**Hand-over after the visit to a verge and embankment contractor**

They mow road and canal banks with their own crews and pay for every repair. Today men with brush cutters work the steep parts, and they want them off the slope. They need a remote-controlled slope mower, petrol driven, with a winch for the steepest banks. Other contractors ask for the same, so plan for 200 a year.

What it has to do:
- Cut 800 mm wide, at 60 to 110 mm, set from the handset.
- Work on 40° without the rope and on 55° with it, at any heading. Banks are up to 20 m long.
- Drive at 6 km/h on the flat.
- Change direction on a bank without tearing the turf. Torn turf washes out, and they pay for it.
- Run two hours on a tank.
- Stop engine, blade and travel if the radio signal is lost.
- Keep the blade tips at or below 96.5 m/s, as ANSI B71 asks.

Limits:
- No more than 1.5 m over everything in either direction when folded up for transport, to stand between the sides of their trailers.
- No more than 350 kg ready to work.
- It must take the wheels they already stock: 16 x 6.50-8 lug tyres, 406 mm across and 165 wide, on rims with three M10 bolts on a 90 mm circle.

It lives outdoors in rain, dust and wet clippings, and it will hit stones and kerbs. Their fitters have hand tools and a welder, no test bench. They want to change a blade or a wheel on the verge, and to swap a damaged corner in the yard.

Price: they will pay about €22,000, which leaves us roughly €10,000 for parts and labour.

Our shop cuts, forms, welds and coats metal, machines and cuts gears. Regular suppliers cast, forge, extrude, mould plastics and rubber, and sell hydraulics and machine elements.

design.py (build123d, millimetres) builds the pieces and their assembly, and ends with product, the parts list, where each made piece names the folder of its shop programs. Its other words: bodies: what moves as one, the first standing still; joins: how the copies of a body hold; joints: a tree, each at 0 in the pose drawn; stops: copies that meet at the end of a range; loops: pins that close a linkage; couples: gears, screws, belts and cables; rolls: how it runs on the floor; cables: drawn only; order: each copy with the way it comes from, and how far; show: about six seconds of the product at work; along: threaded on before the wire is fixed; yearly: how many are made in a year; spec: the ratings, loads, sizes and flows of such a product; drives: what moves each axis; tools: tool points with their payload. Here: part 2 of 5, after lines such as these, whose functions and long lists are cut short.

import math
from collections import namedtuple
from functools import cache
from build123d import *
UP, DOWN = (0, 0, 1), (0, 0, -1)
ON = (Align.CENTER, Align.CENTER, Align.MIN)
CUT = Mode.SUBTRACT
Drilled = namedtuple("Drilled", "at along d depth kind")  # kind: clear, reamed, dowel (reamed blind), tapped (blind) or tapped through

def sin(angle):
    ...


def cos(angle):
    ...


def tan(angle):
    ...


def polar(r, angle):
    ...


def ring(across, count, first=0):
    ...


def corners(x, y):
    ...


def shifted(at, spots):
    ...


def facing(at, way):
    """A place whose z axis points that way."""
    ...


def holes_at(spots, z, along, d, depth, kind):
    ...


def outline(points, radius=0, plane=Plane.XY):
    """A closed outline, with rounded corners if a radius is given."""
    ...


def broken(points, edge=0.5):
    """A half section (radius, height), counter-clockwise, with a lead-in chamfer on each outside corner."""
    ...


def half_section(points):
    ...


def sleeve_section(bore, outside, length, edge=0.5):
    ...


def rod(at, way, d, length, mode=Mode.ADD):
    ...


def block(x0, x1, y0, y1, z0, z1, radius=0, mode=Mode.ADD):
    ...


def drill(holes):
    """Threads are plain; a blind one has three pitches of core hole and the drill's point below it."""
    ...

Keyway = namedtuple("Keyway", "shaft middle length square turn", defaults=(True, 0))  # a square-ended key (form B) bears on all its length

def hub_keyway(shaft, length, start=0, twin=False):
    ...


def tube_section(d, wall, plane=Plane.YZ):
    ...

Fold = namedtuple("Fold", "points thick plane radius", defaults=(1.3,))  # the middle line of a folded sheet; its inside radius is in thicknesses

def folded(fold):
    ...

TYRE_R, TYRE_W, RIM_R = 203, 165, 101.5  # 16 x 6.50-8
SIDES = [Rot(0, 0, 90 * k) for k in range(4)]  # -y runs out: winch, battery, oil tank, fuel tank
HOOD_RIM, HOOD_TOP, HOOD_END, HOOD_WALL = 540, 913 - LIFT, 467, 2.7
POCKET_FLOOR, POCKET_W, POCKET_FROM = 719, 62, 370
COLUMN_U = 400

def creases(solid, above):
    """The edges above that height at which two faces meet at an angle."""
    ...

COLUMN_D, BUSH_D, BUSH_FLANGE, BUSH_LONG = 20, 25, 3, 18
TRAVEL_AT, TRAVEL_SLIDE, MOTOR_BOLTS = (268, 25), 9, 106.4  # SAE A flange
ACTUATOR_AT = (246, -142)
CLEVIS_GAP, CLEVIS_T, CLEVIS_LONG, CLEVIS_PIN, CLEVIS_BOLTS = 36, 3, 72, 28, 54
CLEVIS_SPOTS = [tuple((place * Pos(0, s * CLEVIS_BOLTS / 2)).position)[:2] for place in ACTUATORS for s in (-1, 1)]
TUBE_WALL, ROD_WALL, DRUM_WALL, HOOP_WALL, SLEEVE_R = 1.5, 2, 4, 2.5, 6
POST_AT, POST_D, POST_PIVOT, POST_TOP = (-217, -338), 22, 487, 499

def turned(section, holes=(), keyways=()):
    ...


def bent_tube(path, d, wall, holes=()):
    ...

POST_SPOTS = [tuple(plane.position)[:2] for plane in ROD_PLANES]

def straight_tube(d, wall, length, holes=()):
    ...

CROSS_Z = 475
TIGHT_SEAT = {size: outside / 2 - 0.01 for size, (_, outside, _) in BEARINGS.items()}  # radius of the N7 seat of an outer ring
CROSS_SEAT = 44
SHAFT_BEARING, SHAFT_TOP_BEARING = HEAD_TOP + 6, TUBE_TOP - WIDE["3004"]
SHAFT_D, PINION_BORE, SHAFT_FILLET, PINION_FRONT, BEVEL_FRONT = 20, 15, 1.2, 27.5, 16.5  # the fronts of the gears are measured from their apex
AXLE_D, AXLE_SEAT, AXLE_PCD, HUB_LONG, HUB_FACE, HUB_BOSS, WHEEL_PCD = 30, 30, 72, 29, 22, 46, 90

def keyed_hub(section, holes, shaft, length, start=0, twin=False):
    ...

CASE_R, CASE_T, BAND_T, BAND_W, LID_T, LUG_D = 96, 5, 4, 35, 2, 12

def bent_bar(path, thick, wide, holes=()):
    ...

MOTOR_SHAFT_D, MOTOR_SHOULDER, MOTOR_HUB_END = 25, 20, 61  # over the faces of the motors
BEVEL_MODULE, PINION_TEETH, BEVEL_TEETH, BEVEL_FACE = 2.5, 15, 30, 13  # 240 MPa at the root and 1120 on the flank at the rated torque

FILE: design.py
def bevel_gear(teeth, mate, bore, boss, nose, front, back, first):
    """A straight bevel gear whose apex is the origin; its boss points up."""
    m, cone = BEVEL_MODULE, math.degrees(math.atan2(teeth, mate))
    reach = m * math.hypot(teeth, mate) / 2
    small, spur = 1 - BEVEL_FACE / reach, reach * tan(cone)

    def on_back(height):
        return m * teeth / 2 + height * cos(cone), m * mate / 2 - height * sin(cone)

    def half_tooth(height):
        angle = math.acos(min(spur * cos(20) / (spur + height), 1))
        return (spur + height) * ((math.pi * m / 4 - 0.15) / spur + tan(20) - math.radians(20) - math.tan(angle) + angle)

    flank = [(on_back(h)[0], half_tooth(h), on_back(h)[1]) for h in (-1.6 * m, -0.5 * m, 0, 0.5 * m, m)]
    heel = [Vector(p) for p in flank] + [Vector(x, -y, z) for x, y, z in reversed(flank)]
    tooth = Solid.make_loft([Wire.make_polygon([p * k for p in heel]) for k in (1, small)], ruled=True)
    root, under = on_back(-1.25 * m), on_back(-2.2 * m)
    toe = (root[0] * small, root[1] * small)
    lead = SHAFT_FILLET + 0.1
    with BuildPart() as gear:
        revolve(half_section([(bore / 2, front + 0.5), (bore / 2 + 0.5, front), (under[0] * small, front), toe, root, under, (boss / 2, under[1]), (boss / 2, back - 2), (nose / 2, back - 2), (nose / 2, back),
                              (bore / 2 + lead, back), (bore / 2, back - lead)]), Axis.Z)
        with PolarLocations(0, teeth, first):
            add(tooth)
        hub_keyway(bore, back, front)
    return gear.part


def make_bevel_pinion():
    return bevel_gear(PINION_TEETH, BEVEL_TEETH, PINION_BORE, 27, 26.5, PINION_FRONT, SHAFT_BEARING - CROSS_Z, 0)


def make_bevel_wheel():
    return bevel_gear(BEVEL_TEETH, PINION_TEETH, SHAFT_D, 36, 27, BEVEL_FRONT, CROSS_SEAT, 270 / BEVEL_TEETH)


# ---------------------------------------------------------------- wheels
LUG_COUNT, SHOULDER_DROP, RIM_HALF, RIM_DISC = 14, 30, 68, 4
RIM_FACE = AXLE_SEAT - HUB_FACE
BEAD_R = RIM_R - 2.1  # the bead is stretched onto its seat
# A stud in the middle of each lug, on the shoulder of the tread: it stands 6 out of the rubber, and its tip stays inside the tyre's crown
STUD_D, STUD_LONG, STUD_FOOT, STUD_OFF, STUD_TURN = 8, 19, 180, 52, 6.9
STUDS = [Rot(0, 0, STUD_TURN + 180 * k / LUG_COUNT) * facing((STUD_FOOT, 0, STUD_OFF * (-1) ** k), (1, 0, 0)) for k in range(2 * LUG_COUNT)]


def make_tyre():
    half = TYRE_W / 2
    with BuildPart() as tread:
        with BuildSketch(Plane.XZ):
            with BuildLine():
                shoulder = (TYRE_R - SHOULDER_DROP, half - 3)
                Spline((shoulder[0], -shoulder[1]), (TYRE_R - 10, -52), (TYRE_R, 0), (TYRE_R - 10, 52), shoulder)
                Polyline(shoulder, (143, half - 3), (174, 48), (184, 0), (174, -48), (143, 3 - half), (shoulder[0], -shoulder[1]))
            make_face()
        revolve(axis=Axis.Z)
        with BuildSketch(Plane.YZ.offset(120)):
            with BuildLine():
                Polyline((14, half), (36, half))
                ThreePointArc((36, half), (12, 32), (-30, -12))
                Polyline((-30, -12), (-44, -2))
                ThreePointArc((-44, -2), (-6, 38), (14, half))
            make_face()
        extrude(amount=100, mode=Mode.INTERSECT)
    with BuildPart() as tyre:
        with BuildSketch(Plane.XZ):
            with BuildLine():
                for k in (0, 8):
                    side = [(RIM_R + 13, RIM_HALF - k), (140, half - k), (167 - k * 0.7, 69 - k * 0.7), (183 - k, 38)]
                    Spline(*side, (189 - k, 0), *[(r, -y) for r, y in reversed(side)])
                for s in (-1, 1):
                    Polyline((RIM_R + 13, s * RIM_HALF), (BEAD_R, s * RIM_HALF), (BEAD_R, s * (RIM_HALF - 12)), (RIM_R + 13, s * (RIM_HALF - 8)))
            make_face()
        revolve(axis=Axis.Z)
        with PolarLocations(0, LUG_COUNT, 3):
            add(tread.part)
        with PolarLocations(0, LUG_COUNT, 3 + 180 / LUG_COUNT):
            add(mirror(tread.part, Plane.XY, mode=Mode.PRIVATE))
        with Locations(*STUDS):
            Cylinder(STUD_D / 2 - 0.2, 30, align=ON, mode=CUT)
    return tyre.part


def make_tyre_stud():
    return turned(broken([(0, 0), (STUD_D / 2, 0), (STUD_D / 2, STUD_LONG), (0, STUD_LONG)], 1))


def make_rim():
    t, lip, well = 2.5, RIM_R + 12, RIM_R - 13
    outside = [(lip, -RIM_HALF), (RIM_R, -RIM_HALF), (RIM_R, -44), (well, -30), (well, 30), (RIM_R, 44), (RIM_R, RIM_HALF), (lip, RIM_HALF)]
    inside = [(lip + 2, RIM_HALF + 5), (RIM_R - t, RIM_HALF + t), (RIM_R - t, 45), (well - t, 31), (well - t, RIM_FACE - 8), (70, RIM_FACE - 8), (60, RIM_FACE), (HUB_BOSS / 2 + 0.2, RIM_FACE), (HUB_BOSS / 2 + 0.2, RIM_FACE - RIM_DISC),
              (59, RIM_FACE - RIM_DISC), (69, RIM_FACE - 8 - RIM_DISC), (well - t, RIM_FACE - 8 - RIM_DISC), (well - t, -31), (RIM_R - t, -45), (RIM_R - t, -RIM_HALF - t), (lip + 2, -RIM_HALF - 5)]
    with BuildPart() as rim:
        revolve(half_section(outside + inside), Axis.Z)
        rod((0, well - 1, -20), (0, -1, -1), 8, 30)
        drill(holes_at(ring(WHEEL_PCD, 3, -30), RIM_FACE, DOWN, 11, RIM_DISC, "clear"))
    return rim.part


# ---------------------------------------------------------------- deck
DECK_LOW, DECK_Z, DECK_T, DECK_TOP_T = 50, 225, 3, 4
DECK_UNDER = DECK_Z - DECK_TOP_T
BAY_HALF, CORNER_U = 202, 438
Front = namedtuple("Front", "out foot top half lean radius thick")  # a rolled sheet that leans in: out is its distance from the centre at the foot
BAY = Front(525, DECK_LOW, DECK_UNDER, BAY_HALF - DECK_T, 14, 620, DECK_T)
WELL_HALF, WELL_BACK, WELL_LIP, WELL_FLOOR = 172, -362, 192, 92  # the silencer lies in a well in the winch bay
CORNER_Y = CORNER_U * math.sqrt(2) - BAY_HALF
ENGINE_BOLTS = ring(254, 4, 45)
PUMP_AT, PUMP_BOLTS = (245, 125), corners(38, 38)
PUMP_SLIDE = 6  # pump and swash servo slide together, each way, to tension the belt
SERVO_SPOTS = [Pos(PUMP_AT[0], 36, DECK_Z), Pos(0, -190, DECK_Z)]  # swash plate, throttle
SERVO_Z, SERVO_FEET, SERVO_BOLTS, BRACKET_T = 55, [(-20, 25), (20, 25)], 18, 3
CHEEK_X, CHEEK_T, CHEEK_FOOT = 78, 5, (-358, -235)
CHEEK_BOLTS = [(s * 108, y) for s in (-1, 1) for y in (-252, -296, -340)]
TANK_STRAP_X, TANK_FEET = 85, (-459, -262)
BATTERY_AT, BATTERY, BATTERY_FEET, POLE = (368, -62), (77, 181, 167), 56, (20, 72)
BOX_AT, BOX_BOLTS = (377, 117), [(-16, -40), (-16, 40)]
RADIO_AT, RADIO_BOLTS, SWITCH_AT, SWITCH_BOLTS = (235, 228), [(-72, 0), (72, 0)], (447, -6), [(0, -32), (0, 32)]
COOLER_AT, COOLER_BOLTS = (24, 205), [(-100, 4), (100, 4)]
OIL_DRAIN, OIL_HOLE = (0, 410), 18.4
PUMP_TURN, PUMP_OUT = math.degrees(math.atan2(PUMP_AT[1], PUMP_AT[0])), math.hypot(*PUMP_AT)
CLUTCH_LEAD = polar(175, PUMP_TURN)  # inside the belt guard
STALK_D, STALK_WALL, STALK_HIGH, STALK_SUNK = 20, 2.5, 485, 50  # the stalk goes through the deck, is welded down the wall and drains at its open foot
STALK_AT = (428, STALK_D / 2 + DECK_T - BAY_HALF)


def front_y(front, x, z):
    return -front.out + (z - front.foot) * tan(front.lean) + (front.radius - math.sqrt(front.radius ** 2 - x * x)) / cos(front.lean)


STRAP_SPOTS = [tuple((SIDES[3] * Pos(s * TANK_STRAP_X, y)).position)[:2] for s in (-1, 1) for y in TANK_FEET]
BATTERY_SPOTS = shifted(BATTERY_AT, [(-BATTERY_FEET, 0), (BATTERY_FEET, 0)])
SERVO_FOOT_SPOTS = [tuple((spot * Pos(x, y)).position)[:2] for spot in SERVO_SPOTS for x, y in SERVO_FEET]
UNIT_SPOTS = shifted(RADIO_AT, RADIO_BOLTS) + shifted(SWITCH_AT, SWITCH_BOLTS) + shifted(COOLER_AT, COOLER_BOLTS)
DECK_NUTS = [*CLEVIS_SPOTS, *STRAP_SPOTS, *BATTERY_SPOTS, *UNIT_SPOTS, *SERVO_FOOT_SPOTS]
DECK_HOLES = [([(0, 0)], 72), ([*ENGINE_BOLTS, *POST_SPOTS, *ring(2 * COLUMN_U, 4, 45)], 11), (CHEEK_BOLTS, 9), ([CLUTCH_LEAD], 14), ([STALK_AT], STALK_D + 0.4), ([OIL_DRAIN], OIL_HOLE),
              ([*DECK_NUTS, *shifted(BOX_AT, BOX_BOLTS)], 6.6)]
DECK_SLOTS = [([PUMP_AT], 51), (shifted(PUMP_AT, PUMP_BOLTS), 9), (SERVO_FOOT_SPOTS[:2], 6.6)]


def make_deck_top():
    mouth, nose = front_y(BAY, BAY_HALF, DECK_UNDER), front_y(BAY, 0, DECK_UNDER)
    with BuildPart() as top:
        with BuildSketch():
            with BuildLine():
                for side in SIDES:
                    a, b, c, d, e, f = [(side * Pos(*p)).position for p in ((-BAY_HALF, -CORNER_Y), (-BAY_HALF, mouth), (0, nose), (BAY_HALF, mouth), (BAY_HALF, -CORNER_Y), (CORNER_Y, -BAY_HALF))]
                    Line(a, b)
                    ThreePointArc(b, c, d)
                    Polyline(d, e, f)
            make_face()
            add(outline([(-WELL_HALF, -600), (WELL_HALF, -600), (WELL_HALF, WELL_BACK), (-WELL_HALF, WELL_BACK)], 10), mode=CUT)
            for spots, d in DECK_SLOTS:
                with Locations(*spots):
                    SlotCenterToCenter(2 * PUMP_SLIDE, d, rotation=PUMP_TURN, mode=CUT)
        extrude(amount=DECK_TOP_T)
        for spots, d in DECK_HOLES:
            drill(holes_at(spots, 0, UP, d, DECK_TOP_T, "clear"))
    return top.part


GUARD_BOLTS = [(-440, 160), (-462, 72)]
WALL_HOLES = [hole for y, z in GUARD_BOLTS for hole in (Drilled((BAY_HALF, -y, z), (-1, 0, 0), 6.6, DECK_T, "clear"), Drilled((-y, BAY_HALF, z), (0, -1, 0), 6.6, DECK_T, "clear"))]


WALL_SIDE = BAY_HALF - DECK_T / 2
WALL_KNEE = (CORNER_U - DECK_T / 2) * math.sqrt(2) - WALL_SIDE
CORNER_WALL = Fold([(WALL_SIDE, 520), (WALL_SIDE, WALL_KNEE), (WALL_KNEE, WALL_SIDE), (520, WALL_SIDE)], DECK_T, Plane.XY.offset(DECK_LOW))


def make_corner_wall():
    mouth = -front_y(BAY, BAY.half, DECK_LOW)
    with BuildPart() as wall:
        extrude(folded(CORNER_WALL), DECK_UNDER - DECK_LOW, dir=UP)
        split(bisect_by=Plane(origin=(0, mouth, DECK_LOW), z_dir=(0, -1, -tan(BAY.lean))))
        split(bisect_by=Plane(origin=(mouth, 0, DECK_LOW), z_dir=(-1, 0, -tan(BAY.lean))))
        drill(WALL_HOLES)
    return wall.part


def front_axis(front):
    """The plane square to the axis that a front is rolled about; its y runs out through the middle of the sheet."""
    inward = Vector(0, cos(front.lean), -sin(front.lean))
    return Plane(origin=Vector(0, -front.out, front.foot) + inward * front.radius, x_dir=(-1, 0, 0), z_dir=(0, sin(front.lean), cos(front.lean)))


def rolled_front(front, edge):
    """The outer face is cut to the edge (x, z) and thickened inward, so that the cut is square to the sheet."""
    axis = front_axis(front)
    arc = axis * (Pos(0, 0, -100) * Edge.make_circle(front.radius, start_angle=60, end_angle=120))
    with BuildPart(mode=Mode.PRIVATE) as window:
        extrude(outline(edge, plane=Plane.XZ), 700, dir=(0, -1, 0))
    face = (Face.extrude(arc, axis.z_dir * 400) & window.part).face()
    with BuildPart() as sheet:
        thicken(face, amount=-front.thick if face.normal_at().Y < 0 else front.thick)
    return sheet.part


def front_edge(front):
    return [(-front.half, front.foot), (front.half, front.foot), (front.half, front.top), (-front.half, front.top)]


def make_bay_front():
    return rolled_front(BAY, front_edge(BAY))


def make_winch_bay_front():
    a, b, c, d = front_edge(BAY)
    return rolled_front(BAY, [a, b, c, (WELL_HALF, BAY.top), (WELL_HALF - 8, WELL_LIP), (8 - WELL_HALF, WELL_LIP), (-WELL_HALF, BAY.top), d])


TRAY_T = 2
TRAY = Fold([(WELL_BACK + 6, DECK_UNDER), (WELL_BACK + 6, WELL_FLOOR), (-530, WELL_FLOOR)], TRAY_T, Plane.YZ)
SILENCER_Y, SILENCER_Z, SILENCER_D, PIPE_Y = -418, 150, 96, -400
SILENCER_FEET = [(-100, SILENCER_Y), (100, SILENCER_Y)]
TRAY_DRAINS = [(x, -470) for x in (-135, -45, 45, 135)]  # let rain and chaff out


def make_silencer_tray():
    # Keeps the cuttings off the silencer
    inside = DECK_T / cos(BAY.lean) + 0.6
    with BuildPart() as tray:
        extrude(folded(TRAY), BAY.half, both=True)
        with BuildSketch(Plane.XY.offset(WELL_FLOOR - 5)):
            with BuildLine():
                edge = [(x, front_y(BAY, x, WELL_FLOOR + TRAY_T / 2) + inside) for x in (-BAY.half, 0, BAY.half)]
                ThreePointArc(*edge)
                Polyline(edge[2], (BAY.half, -600), (-BAY.half, -600), edge[0])
            make_face()
        extrude(amount=10, mode=CUT)
        for spots, d in ((SILENCER_FEET, 9), (TRAY_DRAINS, 20)):
            drill(holes_at(spots, WELL_FLOOR - TRAY_T / 2, UP, d, TRAY_T, "clear"))
    return tray.part


COLUMN_LONG = POCKET_FLOOR - HOOD_WALL - DECK_Z
COLUMN_HOLES = [Drilled((0, 0, 0), UP, 10, 21, "tapped"), Drilled((0, 0, COLUMN_LONG), DOWN, 8, 19, "tapped")]
FOOT_HIGH = 46
COLUMN_FOOT = sleeve_section(COLUMN_D, 40, FOOT_HIGH, 1)  # all four are bored in one set-up on the welded deck, as the frame's bush seats are reamed on the welded frame
POST_HOLES = [Drilled((0, -POST_D / 2, POST_PIVOT - DECK_Z), (0, 1, 0), 8, POST_D, "tapped through"), COLUMN_HOLES[0]]
CLUTCH_TURN, CLUTCH_REACH, CLUTCH_STAY = Rot(0, 0, PUMP_TURN), 102, (24, 6, 56)  # a flat stay keeps the clutch from turning
STOP_TAB = (40, 3, 30)  # tabs at the ends of fuel tank and battery
STALK_LONG = STALK_HIGH + STALK_SUNK
RIB_T, RIB_DEEP, LIFT_RIB_FROM, WINCH_RIB_X = 5, 40, 125, 125  # ribs under the deck carry the actuators and the winch
RIB_TURN = math.degrees(math.atan2(ACTUATOR_AT[1], ACTUATOR_AT[0]))


def round_bar(d, length, holes=()):
    with BuildPart() as bar:
        Cylinder(d / 2, length, align=ON)
        drill(holes)
    return bar.part


def make_column():
    return round_bar(COLUMN_D, COLUMN_LONG, COLUMN_HOLES)


def make_column_foot():
    return turned(COLUMN_FOOT)


def make_rod_post():
    return round_bar(POST_D, POST_TOP - DECK_Z, POST_HOLES)


def upright_tab(wide, thick, high):
    with BuildPart() as tab:
        with BuildSketch() as face:
            Rectangle(wide, high, align=(Align.CENTER, Align.MIN))
            fillet(face.vertices().group_by(Axis.Y)[-1], 5)
        extrude(amount=thick)
    return tab.part


def make_clutch_stay():
    return upright_tab(*CLUTCH_STAY)


def make_stop_tab():
    return upright_tab(*STOP_TAB)


def make_lamp_stalk():
    return straight_tube(STALK_D, STALK_WALL, STALK_LONG)


def deck_rib(start, end):
    """Runs out from under the engine, between those distances from the centre."""
    with BuildPart() as rib:
        extrude(outline([(start, 0), (start, -15), (start + 40, -RIB_DEEP), (end, -RIB_DEEP), (end, 0)]), RIB_T, dir=UP)
    return rib.part


def make_lift_rib():
    return deck_rib(LIFT_RIB_FROM, (CORNER_U - DECK_T - RIB_T / 2 * sin(45 + RIB_TURN)) / cos(45 + RIB_TURN))


def winch_rib(x):
    """Runs from the lift rib that it meets at x to the silencer tray."""
    return deck_rib(RIB_T / 2 / cos(RIB_TURN) - (x + RIB_T / 2) * tan(RIB_TURN), -TRAY.points[0][0] - TRAY_T / 2)


def make_winch_rib():
    return winch_rib(WINCH_RIB_X)


def make_long_winch_rib():
    return winch_rib(-WINCH_RIB_X)


# A band under the deck and a screwed lid keep the cuttings out of the pump's belts; the clutch stands out through the lid
BELT_GUARD_R, BELT_GUARD_T, BELT_GUARD_DEEP, BELT_LID_T, CLUTCH_HOLE = 97, 2, 60, 1.5, 160
BELT_GUARD = Rot(0, 0, PUMP_TURN) * Pos(0, 0, DECK_UNDER - BELT_GUARD_DEEP)  # x runs to the pump
BELT_GUARD_PATH = [PUMP_OUT / 4, (180, BELT_GUARD_R), PUMP_OUT, (180, BELT_GUARD_R), 3 * PUMP_OUT / 4 - 0.5]
BELT_LUG_R = BELT_GUARD_R + (BELT_GUARD_T + LUG_D) / 2
BELT_LUGS = [(-BELT_LUG_R, 0), (PUMP_OUT / 2, -BELT_LUG_R), (PUMP_OUT + BELT_LUG_R, 0), (PUMP_OUT / 2, BELT_LUG_R)]


def make_belt_guard():
    return bent_bar(BELT_GUARD_PATH, BELT_GUARD_T, BELT_GUARD_DEEP)


def make_belt_guard_lid():
    with BuildPart() as lid:
        with BuildSketch():
            with Locations((PUMP_OUT / 2, 0)):
                SlotCenterToCenter(PUMP_OUT, 2 * BELT_GUARD_R + BELT_GUARD_T)
            with Locations(*BELT_LUGS):
                Circle(LUG_D / 2 + 2)
            Circle(CLUTCH_HOLE / 2, mode=CUT)
        extrude(amount=BELT_LID_T)
        drill(holes_at(BELT_LUGS, 0, UP, 6.6, BELT_LID_T, "clear"))
    return lid.part


CLEVIS_SIDE = (CLEVIS_GAP + CLEVIS_T) / 2
CLEVIS = Fold([(-CLEVIS_SIDE, 45), (-CLEVIS_SIDE, CLEVIS_T / 2), (CLEVIS_SIDE, CLEVIS_T / 2), (CLEVIS_SIDE, 45)], CLEVIS_T, Plane.XZ)


def make_clevis():
    with BuildPart() as clevis:
        extrude(folded(CLEVIS), CLEVIS_LONG / 2, both=True)
        half = CLEVIS_LONG / 2
        extrude(outline([(-half, -1), (half, -1), (half, 22), (11, CLEVIS_PIN + 13), (-11, CLEVIS_PIN + 13), (-half, 22)], plane=Plane.YZ), 30, both=True, mode=Mode.INTERSECT)
        rod((-30, 0, CLEVIS_PIN), (1, 0, 0), 10.3, 60, CUT)
        drill(holes_at([(0, -CLEVIS_BOLTS / 2), (0, CLEVIS_BOLTS / 2)], 0, UP, 6.6, CLEVIS_T, "clear"))
    return clevis.part


# ---------------------------------------------------------------- guards
GUARD_D, GUARD_Y, GUARD_FOOT, GUARD_PIVOT, GUARD_RAIL, GUARD_TOP, GUARD_BEND = 20, -520, 92, 112, 205, 352, 50
FRICTION_T, GUARD_PLATE_T, BOW_D, BOW_Z, BOW_FROM = 1.6, 4, 18, 72, -497
GUARD_HALF = BAY_HALF - FRICTION_T - GUARD_D / 2
BOW_HALF = BAY_HALF - BOW_D / 2
GUARD_FOLD = 105.4  # folded out as a handle, until the rail lies on the bow
GUARD_PATH = [GUARD_TOP - GUARD_FOOT - GUARD_BEND, (90, GUARD_BEND), 2 * (GUARD_HALF - GUARD_BEND), (90, GUARD_BEND), GUARD_TOP - GUARD_FOOT - GUARD_BEND]
GUARD_HOLES = [Drilled((GUARD_PIVOT - GUARD_FOOT, y, 0), (0, way, 0), 8.2, GUARD_D, "clear") for y, way in ((-GUARD_D / 2, 1), (2 * GUARD_HALF + GUARD_D / 2, -1))]
BOW_SIDE = [38, (72, 36), 28]
BOW_PATH = [*BOW_SIDE, (36, (BOW_HALF - 36 * (1 - cos(72)) - 28 * sin(72)) / sin(18)), *reversed(BOW_SIDE)]
FRONT_BAR_FROM, FRONT_BAR_DIP = (-484, 165), 52
FRONT_BAR_PATH = [88, (90, 30), 2 * (BOW_HALF - 30), (90, 30), 88]
RAIL_HALF = GUARD_HALF - 4
GUARD_STOP_D, GUARD_STOP_LONG = 12, 16
GUARD_STOP = (GUARD_Y + (GUARD_D + GUARD_STOP_D) / 2, 150)


def make_guard_hoop():
    return bent_tube(GUARD_PATH, GUARD_D, TUBE_WALL, GUARD_HOLES)


def tube_end(d, wall, pivot):
    # A solid end fills the tube where its pivot bolt clamps it
    return broken([(0, -END_HEAD), (d / 2, -END_HEAD), (d / 2, 0), (d / 2 - wall - 0.15, 0), (d / 2 - wall - 0.15, pivot + 12), (0, pivot + 12)], 1)


END_HEAD = 3
GUARD_END = tube_end(GUARD_D, TUBE_WALL, GUARD_PIVOT - GUARD_FOOT)
GUARD_END_HOLES = [Drilled((GUARD_D / 2, 0, GUARD_PIVOT - GUARD_FOOT), (-1, 0, 0), 8.2, GUARD_D, "clear")]


def make_guard_end():
    return turned(GUARD_END, GUARD_END_HOLES)


def make_guard_rail():
    with BuildPart() as rail:
        extrude(tube_section(BOW_D, TUBE_WALL), RAIL_HALF, both=True)
        with Locations((-GUARD_HALF, 0), (GUARD_HALF, 0)):
            Cylinder(GUARD_D / 2, 2 * BOW_D, mode=CUT)
    return rail.part


def make_guard_bow():
    return bent_tube(BOW_PATH, BOW_D, TUBE_WALL)


def make_front_bar():
    return bent_tube(FRONT_BAR_PATH, BOW_D, TUBE_WALL)


def make_guard_bracket():
    edge = [(-428, 148), (-428, 174), (-496, 174), (-516, 156), (-516, 132), (-535, 122), (-535, 60), (-450, 60), (-450, 84), (-466, 98), (-466, 134)]
    with BuildPart() as bracket:
        extrude(outline(edge, 7), GUARD_PLATE_T, dir=UP)
        drill(holes_at(GUARD_BOLTS, 0, UP, 6.6, GUARD_PLATE_T, "clear") + holes_at([(GUARD_Y, GUARD_PIVOT)], 0, UP, 8.4, GUARD_PLATE_T, "clear"))
    return bracket.part


def make_guard_stop():
    return round_bar(GUARD_STOP_D, GUARD_STOP_LONG)


# ---------------------------------------------------------------- tanks
TANK_HALF, TANK_BACK, TANK_HIGH, TANK_ROUND, TANK_WALL = 194, -274, 186, 20, 5
BULGE_HALF, BULGE_BACK = 50, -190  # a bulge between the straps brings it to 11 litres
TANK_FRONT = Front(452, 0, TANK_HIGH, TANK_HALF, 7, 620, TANK_WALL)
NECK_AT, NECK_D, NECK_HIGH, NECK_DOME = (-140, -356), 43, 34, 8  # the neck is moulded shut, and its dome is cut off
SHOULDER_D, SHOULDER_HIGH = 60, 18
NECK_THREAD, NECK_PITCH, NECK_TAPPED = 36, 2, 15
# From a stub in the middle of the tank a soft hose runs to a weight, which follows the petrol into the lowest corner. The cap lets nothing out.
# The tank breathes at the winch end, which is uphill on the rope, through a valve whose float shuts when petrol reaches it.
VENT_AT, FITTING_D = (145, -330), 14
PICKUP_AT, PICKUP_LONG, WEIGHT_HIGH = (0, -250), 90, 28
STRAP_T, STRAP_W, CHANNEL_W = 2, 25, 27
LINER_T = 4  # sponge rubber of 6 under each strap and on each tab, drawn as squeezed: it takes up the spread of tank and battery
TANK_HOLES = holes_at([VENT_AT, PICKUP_AT], TANK_HIGH, DOWN, FITTING_D, TANK_WALL, "clear")


def strap_channel(middle, inset):
    """The air in the channel that takes a strap's liner; its flanks slope by 30 degrees."""
    floor, mouth = (CHANNEL_W / 2 + rise / tan(30) + inset * tan(15) for rise in (0, LINER_T + 1))
    sections = []
    for x, deep in ((middle - mouth, inset - 1), (middle - floor, inset + LINER_T), (middle + floor, inset + LINER_T), (middle + mouth, inset - 1)):
        heights = (-TANK_ROUND, TANK_HIGH - deep)
        edge = [(TANK_BACK - deep, z) for z in heights] + [(front_y(TANK_FRONT, x, z) + deep / cos(TANK_FRONT.lean), z) for z in reversed(heights)]
        sections.append(outline(edge, TANK_ROUND - deep, Plane.YZ.offset(x)))
    with BuildPart() as channel:
        block(middle - mouth, middle + mouth, -500, TANK_BACK + 10, 0, TANK_HIGH + 10)
        loft(sections, ruled=True, mode=CUT)
    return channel.part


def tank_body(inset):
    channels = [strap_channel(s * TANK_STRAP_X, inset) for s in (-1, 1)]
    neck, shoulder, root = NECK_D / 2 - inset, SHOULDER_D / 2 - inset, 3 + 0.5 * inset
    with BuildPart() as spout:
        revolve(half_section([(0, 0), (shoulder + root, 0), (shoulder, root), (shoulder, SHOULDER_HIGH + root - 7), (neck, SHOULDER_HIGH + root + 1),
                              (neck, NECK_HIGH + NECK_DOME), (0, NECK_HIGH + NECK_DOME)]), Axis.Z)
        fillet(spout.faces().sort_by(Axis.Z)[-1].edges(), 7 - inset)
    with BuildPart() as body:
        side = [(x - inset, y - inset) for x, y in ((TANK_HALF, -500), (TANK_HALF, TANK_BACK), (BULGE_HALF, TANK_BACK), (BULGE_HALF, BULGE_BACK))]
        extrude(outline([*side, *[(-x, y) for x, y in reversed(side)]], plane=Plane.XY.offset(inset)), TANK_HIGH - 2 * inset, dir=UP)
        fillet(body.edges().filter_by(Axis.Z).group_by(Axis.Y)[1].sort_by(Axis.X)[1:3], TANK_ROUND + inset)
        with Locations(front_axis(TANK_FRONT)):
            Cylinder(TANK_FRONT.radius - inset, 800, rotation=(0, 0, -90), mode=Mode.INTERSECT)
        fillet(creases(body.part, -1), TANK_ROUND - inset)
        add(channels, mode=CUT)
        add(Pos(*NECK_AT, TANK_HIGH - inset) * spout.part)
    return body.part


def make_fuel_tank():
    outer, room = tank_body(0), tank_body(TANK_WALL)
    with BuildPart() as tank:
        add(outer)
        add(room, mode=CUT)
        split(bisect_by=Plane.XY.offset(TANK_HIGH + NECK_HIGH), keep=Keep.BOTTOM)
        rod((*NECK_AT, TANK_HIGH + NECK_HIGH), DOWN, NECK_THREAD, NECK_TAPPED + NECK_PITCH, CUT)
        drill(TANK_HOLES)
    return tank.part


def strap_path(foot, span, high, lean, corner):
    """Foot, up the back, over the top and down a front that leans, to the other foot. Span and height are those of the middle line."""
    tight = 2 * STRAP_T
    knee, shoulder = tight * tan(45 - lean / 2), corner * tan(45 - lean / 2)
    return [foot - tight, (90, tight), high - tight - corner, (-90, corner), span - high * tan(lean) - corner - shoulder, (lean - 90, corner), high / cos(lean) - shoulder - knee, (90 - lean, tight), foot - knee]


STRAP_FOOT = 21
TANK_STRAP_FROM = TANK_BACK + STRAP_T / 2 + STRAP_FOOT


def tank_span(out, z):
    """From back to front beside a strap's inner edge, at that height and that far outside the tank."""
    return TANK_BACK - front_y(TANK_FRONT, TANK_STRAP_X - STRAP_W / 2, z) + out * (1 + 1 / cos(TANK_FRONT.lean))


TANK_STRAP = strap_path(STRAP_FOOT, tank_span(STRAP_T / 2, STRAP_T / 2), TANK_HIGH - 0.3, TANK_FRONT.lean, TANK_ROUND + STRAP_T / 2)
TANK_STRAP_HOLES = [Drilled((TANK_STRAP_FROM - y, STRAP_T / 2, 0), (0, -1, 0), 6.6, STRAP_T, "clear") for y in TANK_FEET]
LINER_FROM = 24
TANK_LINER = strap_path(0, tank_span(-LINER_T / 2, LINER_FROM), TANK_HIGH - LINER_T / 2 - LINER_FROM, TANK_FRONT.lean, TANK_ROUND - LINER_T / 2)[2:-2]
BATTERY_STRAP_FROM = BATTERY[0] / 2 + LINER_T + STRAP_T / 2 + STRAP_FOOT
BATTERY_STRAP = strap_path(STRAP_FOOT, BATTERY[0] + 2 * LINER_T + STRAP_T, BATTERY[2] + LINER_T - 0.3, 0, LINER_T + 1.5 * STRAP_T)
BATTERY_STRAP_HOLES = [Drilled((BATTERY_STRAP_FROM + s * BATTERY_FEET, STRAP_T / 2, 0), (0, -1, 0), 6.6, STRAP_T, "clear") for s in (-1, 1)]


def make_tank_strap():
    return bent_bar(TANK_STRAP, STRAP_T, STRAP_W, TANK_STRAP_HOLES)


def make_battery_strap():
    return bent_bar(BATTERY_STRAP, STRAP_T, STRAP_W, BATTERY_STRAP_HOLES)


OIL_T, OIL_HALF, OIL_BACK, OIL_TOP = 2, 192, -285, 355  # 6.5 litres, filled with 5; the deck is its floor
OIL_FRONT = Front(446, DECK_Z + 0.35, OIL_TOP - OIL_T, OIL_HALF - OIL_T, 11, 620, OIL_T)
OIL_FILLER, OIL_PORTS, OIL_PORT_Z = (0, -380), (120, -160), 272
BOSS_HIGH = 14
TANK_BOSS = broken([(0, 0), (18, 0), (18, BOSS_HIGH), (0, BOSS_HIGH)])
TANK_BOSS_HOLES = holes_at([(0, 0)], BOSS_HIGH, DOWN, 20, BOSS_HIGH, "tapped through")


OIL_X, OIL_Y = OIL_HALF - OIL_T / 2, OIL_BACK - OIL_T / 2
OIL_WALL = Fold([(-OIL_X, -450), (-OIL_X, OIL_Y), (OIL_X, OIL_Y), (OIL_X, -450)], OIL_T, Plane.XY.offset(DECK_Z))


def make_oil_tank_wall():
    with BuildPart() as wall:
        extrude(folded(OIL_WALL), OIL_FRONT.top - DECK_Z, dir=UP)
        split(bisect_by=Plane(origin=(0, front_y(OIL_FRONT, OIL_FRONT.half, DECK_Z), DECK_Z), z_dir=(0, 1, -tan(OIL_FRONT.lean))))
        for x in OIL_PORTS:
            rod((x, OIL_BACK, OIL_PORT_Z), (0, -1, 0), OIL_HOLE, OIL_T, CUT)
    return wall.part


def make_oil_tank_front():
    return rolled_front(OIL_FRONT, front_edge(OIL_FRONT))


def make_oil_tank_top():
    edge = [(x, front_y(OIL_FRONT, x, OIL_FRONT.top)) for x in (-OIL_HALF, 0, OIL_HALF)]
    with BuildPart() as top:
        with BuildSketch() as plan:
            with BuildLine():
                ThreePointArc(*edge)
                Polyline(edge[2], (OIL_HALF, OIL_BACK), (-OIL_HALF, OIL_BACK), edge[0])
            make_face()
            fillet(plan.vertices().group_by(Axis.Y)[-1], 2.3 * OIL_T)
            with Locations(OIL_FILLER):
                Circle(11, mode=CUT)
        extrude(amount=OIL_T)
    return top.part


def make_tank_boss():
    return turned(TANK_BOSS, TANK_BOSS_HOLES)


# The suction pipe draws from the middle of the floor, which 3 litres cover on 55 degrees at any heading
SUCTION_D, SUCTION_OUT, SUCTION_BEND, SUCTION_DROP = 18, 68, 36, 34
SUCTION_PATH = [SUCTION_OUT - SUCTION_BEND, (90, SUCTION_BEND), math.hypot(OIL_PORTS[0], SUCTION_DROP) - SUCTION_BEND]
SUCTION = Location(Plane(origin=(OIL_PORTS[0], OIL_BACK, OIL_PORT_Z), x_dir=(0, -1, 0), z_dir=(SUCTION_DROP, 0, -OIL_PORTS[0])))


def make_suction_pipe():
    return bent_tube(SUCTION_PATH, SUCTION_D, TUBE_WALL)


# ---------------------------------------------------------------- winch
DRUM_Y, DRUM_Z, DRUM_HALF, DRUM_D, FLANGE_D, FLANGE_T, DRUM_PCD = -480, 365, 59, 80, 176, 8, 54
DRUM = Pos(0, DRUM_Y, DRUM_Z) * Rot(0, 90, 0)  # z runs along the drum, to the motor
DRUM_END = DRUM_HALF + FLANGE_T
CHEEK_OUT, CHEEK_PCD = CHEEK_X + CHEEK_T, 120
# The hoop is the rope's guide arm. It is drawn stowed; at work it swings out and lines up with the rope, so that the pull doesn't bend it.
# The rope then runs from the top of the drum straight through the eye, and rides over the roller by 7 degrees at most when it is level.
HOOP_D, HOOP_PIVOT, HOOP_LEAN, HOOP_TAIL, HOOP_HIGH, HOOP_BEND, HOOP_SWING = 25, (-600, 399), 13, 18, 308, 62, 120
HOOP_HALF = CHEEK_OUT + FRICTION_T + HOOP_D / 2
HOOP = Location(Plane(origin=(-HOOP_HALF, *HOOP_PIVOT), x_dir=(0, sin(HOOP_LEAN), cos(HOOP_LEAN)), z_dir=(0, cos(HOOP_LEAN), -sin(HOOP_LEAN)))) * Pos(-HOOP_TAIL, 0)
CROSS_BARS, TIE_AT = [(-608, 362), HOOP_PIVOT], (-488, 472)
HOOP_STOP_D, HOOP_STOP_LONG = 14, 18
HOOP_STOPS = [tuple((Pos(*HOOP_PIVOT) * Rot(0, 0, swing - HOOP_LEAN) * Pos(side * (HOOP_D + HOOP_STOP_D) / 2, lever)).position)[:2] for swing, side, lever in ((0, 1, 40), (HOOP_SWING, -1, 28))]
HOOP_PATH = [HOOP_HIGH - HOOP_BEND, (90, HOOP_BEND), 2 * (HOOP_HALF - HOOP_BEND), (90, HOOP_BEND), HOOP_HIGH - HOOP_BEND]
HOOP_HOLES = [*[Drilled((HOOP_TAIL, y, 0), (0, way, 0), 8.2, HOOP_D, "clear") for y, way in ((-HOOP_D / 2, 1), (2 * HOOP_HALF + HOOP_D / 2, -1))],
              Drilled((HOOP_HIGH + HOOP_D / 2, HOOP_HALF, 0), (-1, 0, 0), 12.2, HOOP_D, "clear")]
HOOP_END = tube_end(HOOP_D, HOOP_WALL, HOOP_TAIL)
HOOP_END_HOLES = [Drilled((HOOP_D / 2, 0, HOOP_TAIL), (-1, 0, 0), 8.2, HOOP_D, "clear")]
ROPE_EYE = [(4.5, -HOOP_D - 2), (5.5, -HOOP_D - 2), (6, -HOOP_D - 1.5), (6, 0), (14, 0), (14, 9), (13, 10), (8, 10), (4.5, 7.5), (3.5, 4), (3.5, -HOOP_D)]  # with a bell mouth
ROPE_ANCHOR = [Drilled((DRUM_D / 2, 0, 12), (-1, 0, 0), 6, DRUM_WALL, "clear")]  # the rope's end goes through, and gets a pressed stop inside
FLANGE_HOLES = holes_at(ring(DRUM_PCD, 4, 45), FLANGE_T, DOWN, 8, FLANGE_T, "tapped through")
DRUM_FACE_T, PILOT_D, PILOT_LONG, DRUM_HUB_LONG, STUB_SHOULDER = 5, 38, 3, 38, CHEEK_OUT - DRUM_END
DRUM_FACE = [(PILOT_D / 2 - 0.12, -PILOT_LONG), (PILOT_D / 2 - 0.12, 0), (35, 0), (35, DRUM_FACE_T)]
DRUM_HUB = broken([(MOTOR_SHAFT_D / 2, -PILOT_LONG), *DRUM_FACE, (19, DRUM_FACE_T), (19, DRUM_HUB_LONG), (MOTOR_SHAFT_D / 2, DRUM_HUB_LONG)])
DRUM_STUB = broken([(0, -PILOT_LONG), *DRUM_FACE, (16.5, DRUM_FACE_T), (16.5, STUB_SHOULDER), (12.505, STUB_SHOULDER), (12.505, STUB_SHOULDER + 15), (0, STUB_SHOULDER + 15)])
DRUM_HOLES = holes_at(ring(DRUM_PCD, 4, 45), 0, UP, 9, DRUM_FACE_T, "clear")
ADAPTER_T, END_BELL_T = 43, 28
SPIGOT_D, SPIGOT_LONG = 90, 4  # adapter and bell are centred in their cheeks
SPIGOT = [(SPIGOT_D / 2 - 0.15, -SPIGOT_LONG), (SPIGOT_D / 2 - 0.15, 0)]
MOTOR_ADAPTER = broken([(41.35, -SPIGOT_LONG), *SPIGOT, (90, 0), (90, ADAPTER_T), (41.35, ADAPTER_T)], 1)  # SAE A pilot, 82.55
CHEEK_TAPS = holes_at(ring(CHEEK_PCD, 4, 45), 0, UP, 8, 18, "tapped")
ADAPTER_HOLES = CHEEK_TAPS + holes_at(ring(MOTOR_BOLTS, 2), ADAPTER_T, DOWN, 12, 22, "tapped")
END_BELL = broken([(TIGHT_SEAT["6205"], -SPIGOT_LONG), *SPIGOT, (74, 0), (74, END_BELL_T), (0, END_BELL_T), (0, 18), (21, 18), (21, 15), (TIGHT_SEAT["6205"], 15)], 1)
BELL_HOLES = holes_at([(0, 0)], END_BELL_T, DOWN, 20, 10, "clear")  # the bearing is pressed out through it


def cheek_fold(hand):
    x, z = hand * (CHEEK_X + CHEEK_T / 2), DECK_Z + CHEEK_T / 2
    return Fold([(x, 500), (x, z), (hand * 124, z)], CHEEK_T, Plane.XZ)


def cheek(hand):
    with BuildSketch(Plane.YZ) as side:
        add(outline([(CHEEK_FOOT[1], 220), (CHEEK_FOOT[1], 258), (-420, 420), (-548, 412), (-560, 443), (-580, 446), (-614, 408), (-632, 376), (-622, 346), (-540, 300), (-400, 268), (CHEEK_FOOT[0], 250), (CHEEK_FOOT[0], 220)], 3))
        add(outline([(TIE_AT[0] - 44, 430), (TIE_AT[0] + 44, 430), (TIE_AT[0] + 9, TIE_AT[1] + 12), (TIE_AT[0] - 9, TIE_AT[1] + 12)], 6))
        with Locations((DRUM_Y, DRUM_Z)):
            Circle(92)
            Circle(SPIGOT_D / 2, mode=CUT)
            with Locations(*ring(CHEEK_PCD, 4, 45)):
                Circle(4.5, mode=CUT)
        with Locations(*CROSS_BARS):
            Circle(4.5, mode=CUT)
        with Locations(TIE_AT):
            Circle(3.3, mode=CUT)
    with BuildPart() as plate:
        extrude(folded(cheek_fold(1)), 700, dir=(0, -1, 0))
        extrude(side.sketch, 130, dir=(1, 0, 0), mode=Mode.INTERSECT)
        drill(holes_at(CHEEK_BOLTS[3:], DECK_Z, UP, 9, CHEEK_T, "clear"))
        if hand < 0:
            mirror(about=Plane.YZ, mode=Mode.REPLACE)
    return plate.part


def make_right_cheek():
    return cheek(1)


def make_left_cheek():
    return cheek(-1)


def make_drum_tube():
    return straight_tube(DRUM_D, DRUM_WALL, 2 * DRUM_HALF, ROPE_ANCHOR)


def make_drum_flange():
    with BuildPart() as flange:
        extrude(tube_section(FLANGE_D, (FLANGE_D - PILOT_D) / 2, Plane.XY), FLANGE_T)
        drill(FLANGE_HOLES)
    return flange.part


def make_drum_hub():
    return keyed_hub(DRUM_HUB, DRUM_HOLES, MOTOR_SHAFT_D, DRUM_HUB_LONG, -PILOT_LONG)


def make_drum_stub():
    return turned(DRUM_STUB, DRUM_HOLES)


def make_motor_adapter():
    return turned(MOTOR_ADAPTER, ADAPTER_HOLES)


def make_end_bell():
    return turned(END_BELL, CHEEK_TAPS + BELL_HOLES)


def make_bell_plug():
    r, wall = BELL_HOLES[0].d / 2, BELL_HOLES[0].depth
    return turned([(0, 0), (r - 2, 0), (r - 2, -wall - 2), (r - 0.5, -wall - 2), (r + 0.8, -wall), (r + 0.3, -wall), (r + 0.3, 0), (r + 2, 0), (r + 2, 1.5), (r, 3), (0, 3)])


def make_rope_hoop():
    return bent_tube(HOOP_PATH, HOOP_D, HOOP_WALL, HOOP_HOLES)


def make_rope_eye():
    return turned(ROPE_EYE)


BAR_LONG = 2 * CHEEK_X
CROSS_BAR_D, TIE_D = 16, 12
ROLLER_D, ROLLER_LONG = 28, BAR_LONG - 2  # turns on the upper cross bar
ROLLER_BORE, ROLLER_SEAT, ROLLER_BUSH = 18, 20, 20  # a bronze bush in each end
ROPE_ROLLER = broken([(ROLLER_SEAT / 2, 0), (ROLLER_D / 2, 0), (ROLLER_D / 2, ROLLER_LONG), (ROLLER_SEAT / 2, ROLLER_LONG), (ROLLER_SEAT / 2, ROLLER_LONG - ROLLER_BUSH),
                      (ROLLER_BORE / 2, ROLLER_LONG - ROLLER_BUSH), (ROLLER_BORE / 2, ROLLER_BUSH), (ROLLER_SEAT / 2, ROLLER_BUSH)])


def bar_ends(thread):
    return [Drilled((0, 0, 0), UP, thread, 18, "tapped"), Drilled((0, 0, BAR_LONG), DOWN, thread, 18, "tapped")]


def make_rope_roller():
    return turned(ROPE_ROLLER)


def make_roller_bush():
    return turned(sleeve_section(CROSS_BAR_D + 0.08, ROLLER_SEAT + 0.04, ROLLER_BUSH))


def make_cross_bar():
    return round_bar(CROSS_BAR_D, BAR_LONG, bar_ends(8))


def make_hoop_end():
    return turned(HOOP_END, HOOP_END_HOLES)


def make_hoop_stop():
    return round_bar(HOOP_STOP_D, HOOP_STOP_LONG)


def make_tie_bar():
    return round_bar(TIE_D, BAR_LONG, bar_ends(6))


def make_rope():
    turns, top = 20, 70
    d = 2 * (DRUM_HALF - 1) / turns
    with BuildPart() as rope:
        with BuildSketch(Plane.XZ):
            with BuildLine():
                for k in range(turns):
                    z = (k - turns / 2) * d
                    ThreePointArc((top, z), (top + 2.2, z + d / 2), (top, z + d))
                half, core = turns * d / 2, DRUM_D / 2
                Polyline((top, half), (core + d, half), (core, half - d), (core, d - half), (core + d, -half), (top, -half))
            make_face()
        revolve(axis=Axis.Z)
    return rope.part


# ---------------------------------------------------------------- silencer guard, blade, servo mounts
GRILLE = Pos(0, -494, 197) * Rot(25, 0, 0)
GRILLE_T, GRILLE_DEEP, GRILLE_HALF, GRILLE_BOLTS = 2, 80, 162, [(-138, 48), (138, 48)]


def make_silencer_guard():
    sag = BAY.radius - math.sqrt(BAY.radius ** 2 - GRILLE_HALF ** 2)
    with BuildPart() as guard:
        with BuildSketch():
            with BuildLine():
                ThreePointArc((-GRILLE_HALF, sag), (0, 0), (GRILLE_HALF, sag))
                Polyline((GRILLE_HALF, sag), (GRILLE_HALF, sag + 14), (148, 60), (140, GRILLE_DEEP), (-140, GRILLE_DEEP), (-148, 60), (-GRILLE_HALF, sag + 14), (-GRILLE_HALF, sag))
            make_face()
            with Locations((0, 42)):
                RectangleRounded(38, 54, 3, mode=CUT)
            with Locations((-76, 46), (76, 46)):
                with GridLocations(0, 15, 1, 4):
                    SlotOverall(96, 8, mode=CUT)
        extrude(amount=GRILLE_T)
        drill(holes_at(GRILLE_BOLTS, 0, UP, 6.6, GRILLE_T, "clear"))
    return guard.part


BLADE_Z, BLADE_R, BLADE_W, BLADE_T, BLADE_EDGE, BLADE_BEVEL = 60, 400, 80, 6, 250, 30  # cuts 800 wide
BLADE_TIP = math.sqrt(BLADE_R ** 2 - (BLADE_W / 2) ** 2)
WING_KNEE, WING_W, WING_RISE, WING_FROM, WING_TO = 53, 40, 25, 240, 389  # a wing behind each edge lifts the grass
WING_EDGE = (WING_KNEE + WING_W * cos(WING_RISE), BLADE_T / 2 + WING_W * sin(WING_RISE))
BLADE_FOLD = Fold([(-WING_EDGE[0], WING_EDGE[1]), (-WING_KNEE, BLADE_T / 2), (WING_KNEE, BLADE_T / 2), WING_EDGE], BLADE_T, Plane.YZ, 3)

CLUTCH_FACE, CLUTCH_PCD, CLUTCH_RECESS, BLADE_BORE, BLADE_BOLTS = 105, 90, 34, 20, [(-22, 0), (22, 0)]
HOLDER_HIGH, HOLDER_PILOT = CLUTCH_FACE - BLADE_Z - BLADE_T, 2.5
# Pilots centre the holder in the clutch and the blade on the holder, each within 0.02.
BLADE_HOLDER = broken([(0, -4), (BLADE_BORE / 2 - 0.015, -4), (BLADE_BORE / 2 - 0.015, 0), (33, 0), (33, HOLDER_HIGH - 8), (55, HOLDER_HIGH - 8), (55, HOLDER_HIGH),
                       (CLUTCH_RECESS / 2 - 0.015, HOLDER_HIGH), (CLUTCH_RECESS / 2 - 0.015, HOLDER_HIGH + HOLDER_PILOT), (0, HOLDER_HIGH + HOLDER_PILOT)])
HOLDER_HOLES = holes_at(BLADE_BOLTS, 0, UP, 10, 22, "tapped") + holes_at(ring(CLUTCH_PCD, 4, 45), HOLDER_HIGH, DOWN, 9, 8, "clear")
BLADE_HOLES = holes_at([(0, 0)], 0, UP, BLADE_BORE, BLADE_T, "reamed")


def blade_blank():
    side = BLADE_W / 2
    half = [(BLADE_TIP, -side), (BLADE_TIP, side), (WING_TO, side + 7), (WING_TO, 100), (WING_FROM, 100), (WING_FROM, side)]
    with BuildSketch() as plan:
        add(outline([*half, *[(-x, -y) for x, y in half]]))
        fillet(plan.vertices().sort_by_distance((0, 0, 0))[:2], 7)
    with BuildPart() as blank:
        extrude(folded(BLADE_FOLD), BLADE_TIP, both=True)
        extrude(plan.sketch, 40, dir=UP, mode=Mode.INTERSECT)
        drill(BLADE_HOLES + holes_at(BLADE_BOLTS, 0, UP, 10.5, BLADE_T, "clear"))
    return blank.part


def make_blade():
    """Seen from above it turns clockwise; the outer part of each leading edge is ground, until it hangs level on its bore. On a stone the clutch slips."""
    run = BLADE_T / tan(BLADE_BEVEL)
    wedge = outline([(-BLADE_W / 2, 0), (run - BLADE_W / 2, BLADE_T), (-BLADE_W / 2, BLADE_T)], plane=Plane.YZ.offset(BLADE_TIP - BLADE_EDGE))
    with BuildPart() as blade:
        add(blade_blank())
        extrude(wedge, BLADE_EDGE, dir=(1, 0, 0), mode=CUT)
        extrude(Rot(0, 0, 180) * wedge, BLADE_EDGE, dir=(-1, 0, 0), mode=CUT)
    return blade.part


def make_blade_holder():
    return turned(BLADE_HOLDER, HOLDER_HOLES)


SERVO_BRACKET = Fold([(BRACKET_T / 2, SERVO_Z + 20), (BRACKET_T / 2, BRACKET_T / 2), (36, BRACKET_T / 2)], BRACKET_T, Plane.YZ)


def make_servo_bracket():
    with BuildPart() as bracket:
        extrude(folded(SERVO_BRACKET), 30, both=True)
        drill(holes_at(SERVO_FEET, 0, UP, 6.6, BRACKET_T, "clear"))
        for x, d in ((-SERVO_BOLTS, 5.5), (0, 14), (SERVO_BOLTS, 5.5)):
            rod((x, 0, SERVO_Z), (0, 1, 0), d, BRACKET_T, CUT)
        block(-7, 7, 0, BRACKET_T, SERVO_Z, SERVO_Z + 20, mode=CUT)
    return bracket.part


COUPLING_FROM, COUPLING_LONG, FLAT = 6, 30, 4
COUPLING = sleeve_section(10, 22, COUPLING_LONG)
COUPLING_HOLES = [Drilled((0, -11, z), (0, 1, 0), 5, 7.5, "tapped through") for z in (7, COUPLING_LONG - 7)]


def make_swash_coupling():
    return turned(COUPLING, COUPLING_HOLES)


# ---------------------------------------------------------------- power box
BOX, BOX_WALL, BOX_LID, BOARD_Z = (110, 150, 80), 3, 4, 19
BOX_POSTS = corners(BOX[0] / 2 - 7, BOX[1] / 2 - 7)
BOARD_AT, BOARD, BOARD_HOLES = (-16, 0), (66, 118, 1.6), corners(28.5, 54.5)
BRIDGE_AT, BRIDGE_BOLTS, RELAY_AT, RELAY_BOLT = (36, -22), [(0, -32), (0, 32)], (36, 44), (0, -20)
PLUGS = {"clutch": (-25, -38), "valve": (-25, -23), "lamp": (-25, -8), "engine": (-25, 14), "stop": (-25, 37), "radio": (24, 36), "swash": (24, 16), "throttle": (24, 2)}  # on the board
INNER_PLUGS = {"bridge": (24, -15), "relay": (24, -30), "supply": (14, -49)}
POWER_ENTRIES = {"steer": (36, -48), "lift 1": (36, -32), "lift 2": (36, -18), "minus": (36, -4), "fan": (36, 35), "plus": (36, 49)}  # over bridge and relay
ENTRIES = {**{k: (BOARD_AT[0] + x, BOARD_AT[1] + y) for k, (x, y) in PLUGS.items()}, **POWER_ENTRIES}
SMALL_ENTRIES = [entry for name, entry in ENTRIES.items() if name != "steer"]


def make_control_board():
    with BuildPart() as board:
        block(-BOARD[0] / 2, BOARD[0] / 2, -BOARD[1] / 2, BOARD[1] / 2, 0, BOARD[2])
        drill(holes_at(BOARD_HOLES, 0, UP, 3.2, BOARD[2], "clear"))
    return board.part


BOX_TAPS = [*holes_at(BOX_POSTS, BOX[2], DOWN, 4, 12, "tapped"), *holes_at(shifted(BOARD_AT, BOARD_HOLES), BOARD_Z, DOWN, 3, 8, "tapped"),
            *holes_at([*shifted(BRIDGE_AT, BRIDGE_BOLTS), *shifted(RELAY_AT, [RELAY_BOLT])], BOARD_Z, DOWN, 3, 8, "tapped")]


BOX_FEET = holes_at(BOX_BOLTS, 0, UP, 6, 10.5, "tapped")  # blind, so that the box stays sealed
GROMMET_HOLE, LEAD_D = 10, 6
STEER_HOLE, STEER_LEAD_D = 16, 11  # the steering motor's lead, 2 x 6 and 2 x 0.75 mm2 in one sheath


def make_power_box():
    with BuildPart() as box:
        block(-BOX[0] / 2, BOX[0] / 2, -BOX[1] / 2, BOX[1] / 2, 0, BOX[2], 7)
        block(BOX_WALL - BOX[0] / 2, BOX[0] / 2 - BOX_WALL, BOX_WALL - BOX[1] / 2, BOX[1] / 2 - BOX_WALL, BOX_WALL, BOX[2], 4, CUT)
        for hole in BOX_TAPS:
            rod(hole.at, DOWN, 11 if hole.d == 4 else 7, hole.at[2] - 1)
        for hole in BOX_FEET:
            rod(hole.at, UP, 13, BOARD_Z - 2.5)
        drill(BOX_TAPS + BOX_FEET)
    return box.part


def make_power_box_lid():
    with BuildPart() as lid:
        block(-BOX[0] / 2, BOX[0] / 2, -BOX[1] / 2, BOX[1] / 2, 0, BOX_LID, 7)
        for spots, d in ((SMALL_ENTRIES, GROMMET_HOLE), ([ENTRIES["steer"]], STEER_HOLE), (BOX_POSTS, 4.5)):
            drill(holes_at(spots, 0, UP, d, BOX_LID, "clear"))
    return lid.part


def make_motor_bridge():
    with BuildPart() as bridge:
        block(-14, 14, -37, 37, 0, 2, 3)
        block(-14, 14, -28, 26, 2, 34, 2)
        drill(holes_at(BRIDGE_BOLTS, 0, UP, 3.4, 2, "clear"))
    return bridge.part


def make_run_relay():
    with BuildPart() as relay:
        block(-14, 14, -14, 14, 0, 34, 2)
        block(-6, 6, -25, -13, 0, 2, 2)
        drill(holes_at([RELAY_BOLT], 0, UP, 3.4, 2, "clear"))
    return relay.part


# ---------------------------------------------------------------- bought units, drawn to their outer sizes
CRANK_D, CRANK_SHOULDER, CRANK_END = 25.4, 210, 122  # 1 inch crank end, 1/4 inch key, 7/16-20 thread
PORT_X, PORT_Y, PORT_Z = 145, -226, 78
PORT_BOLTS = [(s * PORT_X + k * 24, PORT_Z) for s in (-1, 1) for k in (-1, 1)]
ENGINE_TAPS = holes_at(ENGINE_BOLTS, 0, UP, 10, 25, "tapped") + [Drilled((x, PORT_Y, z), (0, 1, 0), 8, 16, "tapped") for x, z in PORT_BOLTS]


def make_engine():
    """90 degree V-twin with a vertical shaft, 483 x 429 x 362; the cylinders face the winch."""
    with BuildPart() as barrel:
        block(90, 236, -42, 42, 80, 200)
        for u in range(140, 200, 10):
            block(u, u + 4, -57, 57, 66, 212)
        block(202, 232, -57, 57, 60, 212, 6)
        block(228, 258, -44, 44, 100, 196, 10)
        block(60, 238, -60, 60, 222, 296, 22)
        block(150, 200, -40, 40, 200, 224)
    with BuildPart() as engine:
        revolve(half_section([(18, -10), (35, -10), (35, 0), (146, 0), (146, 34), (135, 50), (135, 222), (190, 232), (190, 310), (172, 334), (118, 340), (110, 358), (96, 362), (0, 362), (0, 60), (18, 60)]), Axis.Z)
        for angle in (-45, -135):
            add(Rot(0, 0, angle) * barrel.part)
        block(-92, 92, -293, -150, 206, 300, 26)  # air cleaner
        block(-32, 32, -262, -190, 140, 208, 8)  # carburettor
        for s in (-1, 1):
            block(s * PORT_X - 34, s * PORT_X + 34, PORT_Y, -170, PORT_Z - 18, PORT_Z + 18)  # exhaust port
        rod((-140, 60, 96), UP, 70, 136)  # starter
        rod((120, -20, 70), (1, 0, 0), 70, 70)  # oil filter
        rod((60, 128, 40), UP, 28, 195)  # oil filler tube
        drill(ENGINE_TAPS)
    return engine.part


CRANK_KEY = Keyway(CRANK_D, 166, 76, square=False)
CRANK_TAP = Drilled((0, 0, CRANK_END), UP, 11.11, 34, "clear")


def make_crankshaft():
    return turned([(0, CRANK_END), (CRANK_D / 2, CRANK_END), (CRANK_D / 2, CRANK_SHOULDER), (17.95, CRANK_SHOULDER), (17.95, DECK_Z + 59.9), (0, DECK_Z + 59.9)], [CRANK_TAP], [CRANK_KEY])


SILENCER_TAPS = [Drilled(tuple((GRILLE * Pos(x, y)).position), (0, sin(25), -cos(25)), 6, 12, "tapped") for x, y in GRILLE_BOLTS]
SILENCER_FOOT_TAPS = holes_at(SILENCER_FEET, WELL_FLOOR + TRAY_T / 2, UP, 8, 16, "tapped")
# The tail pipe ends under the guard's window and blows forward, 10 degrees up and 10 to the left: away from under the drum, and beside the rope
TAIL_D, TAIL_WAY = 28, Vector(-sin(10) * cos(10), -cos(10) ** 2, sin(10))
TAIL_MOUTH = (GRILLE * Pos(0, 42)).position
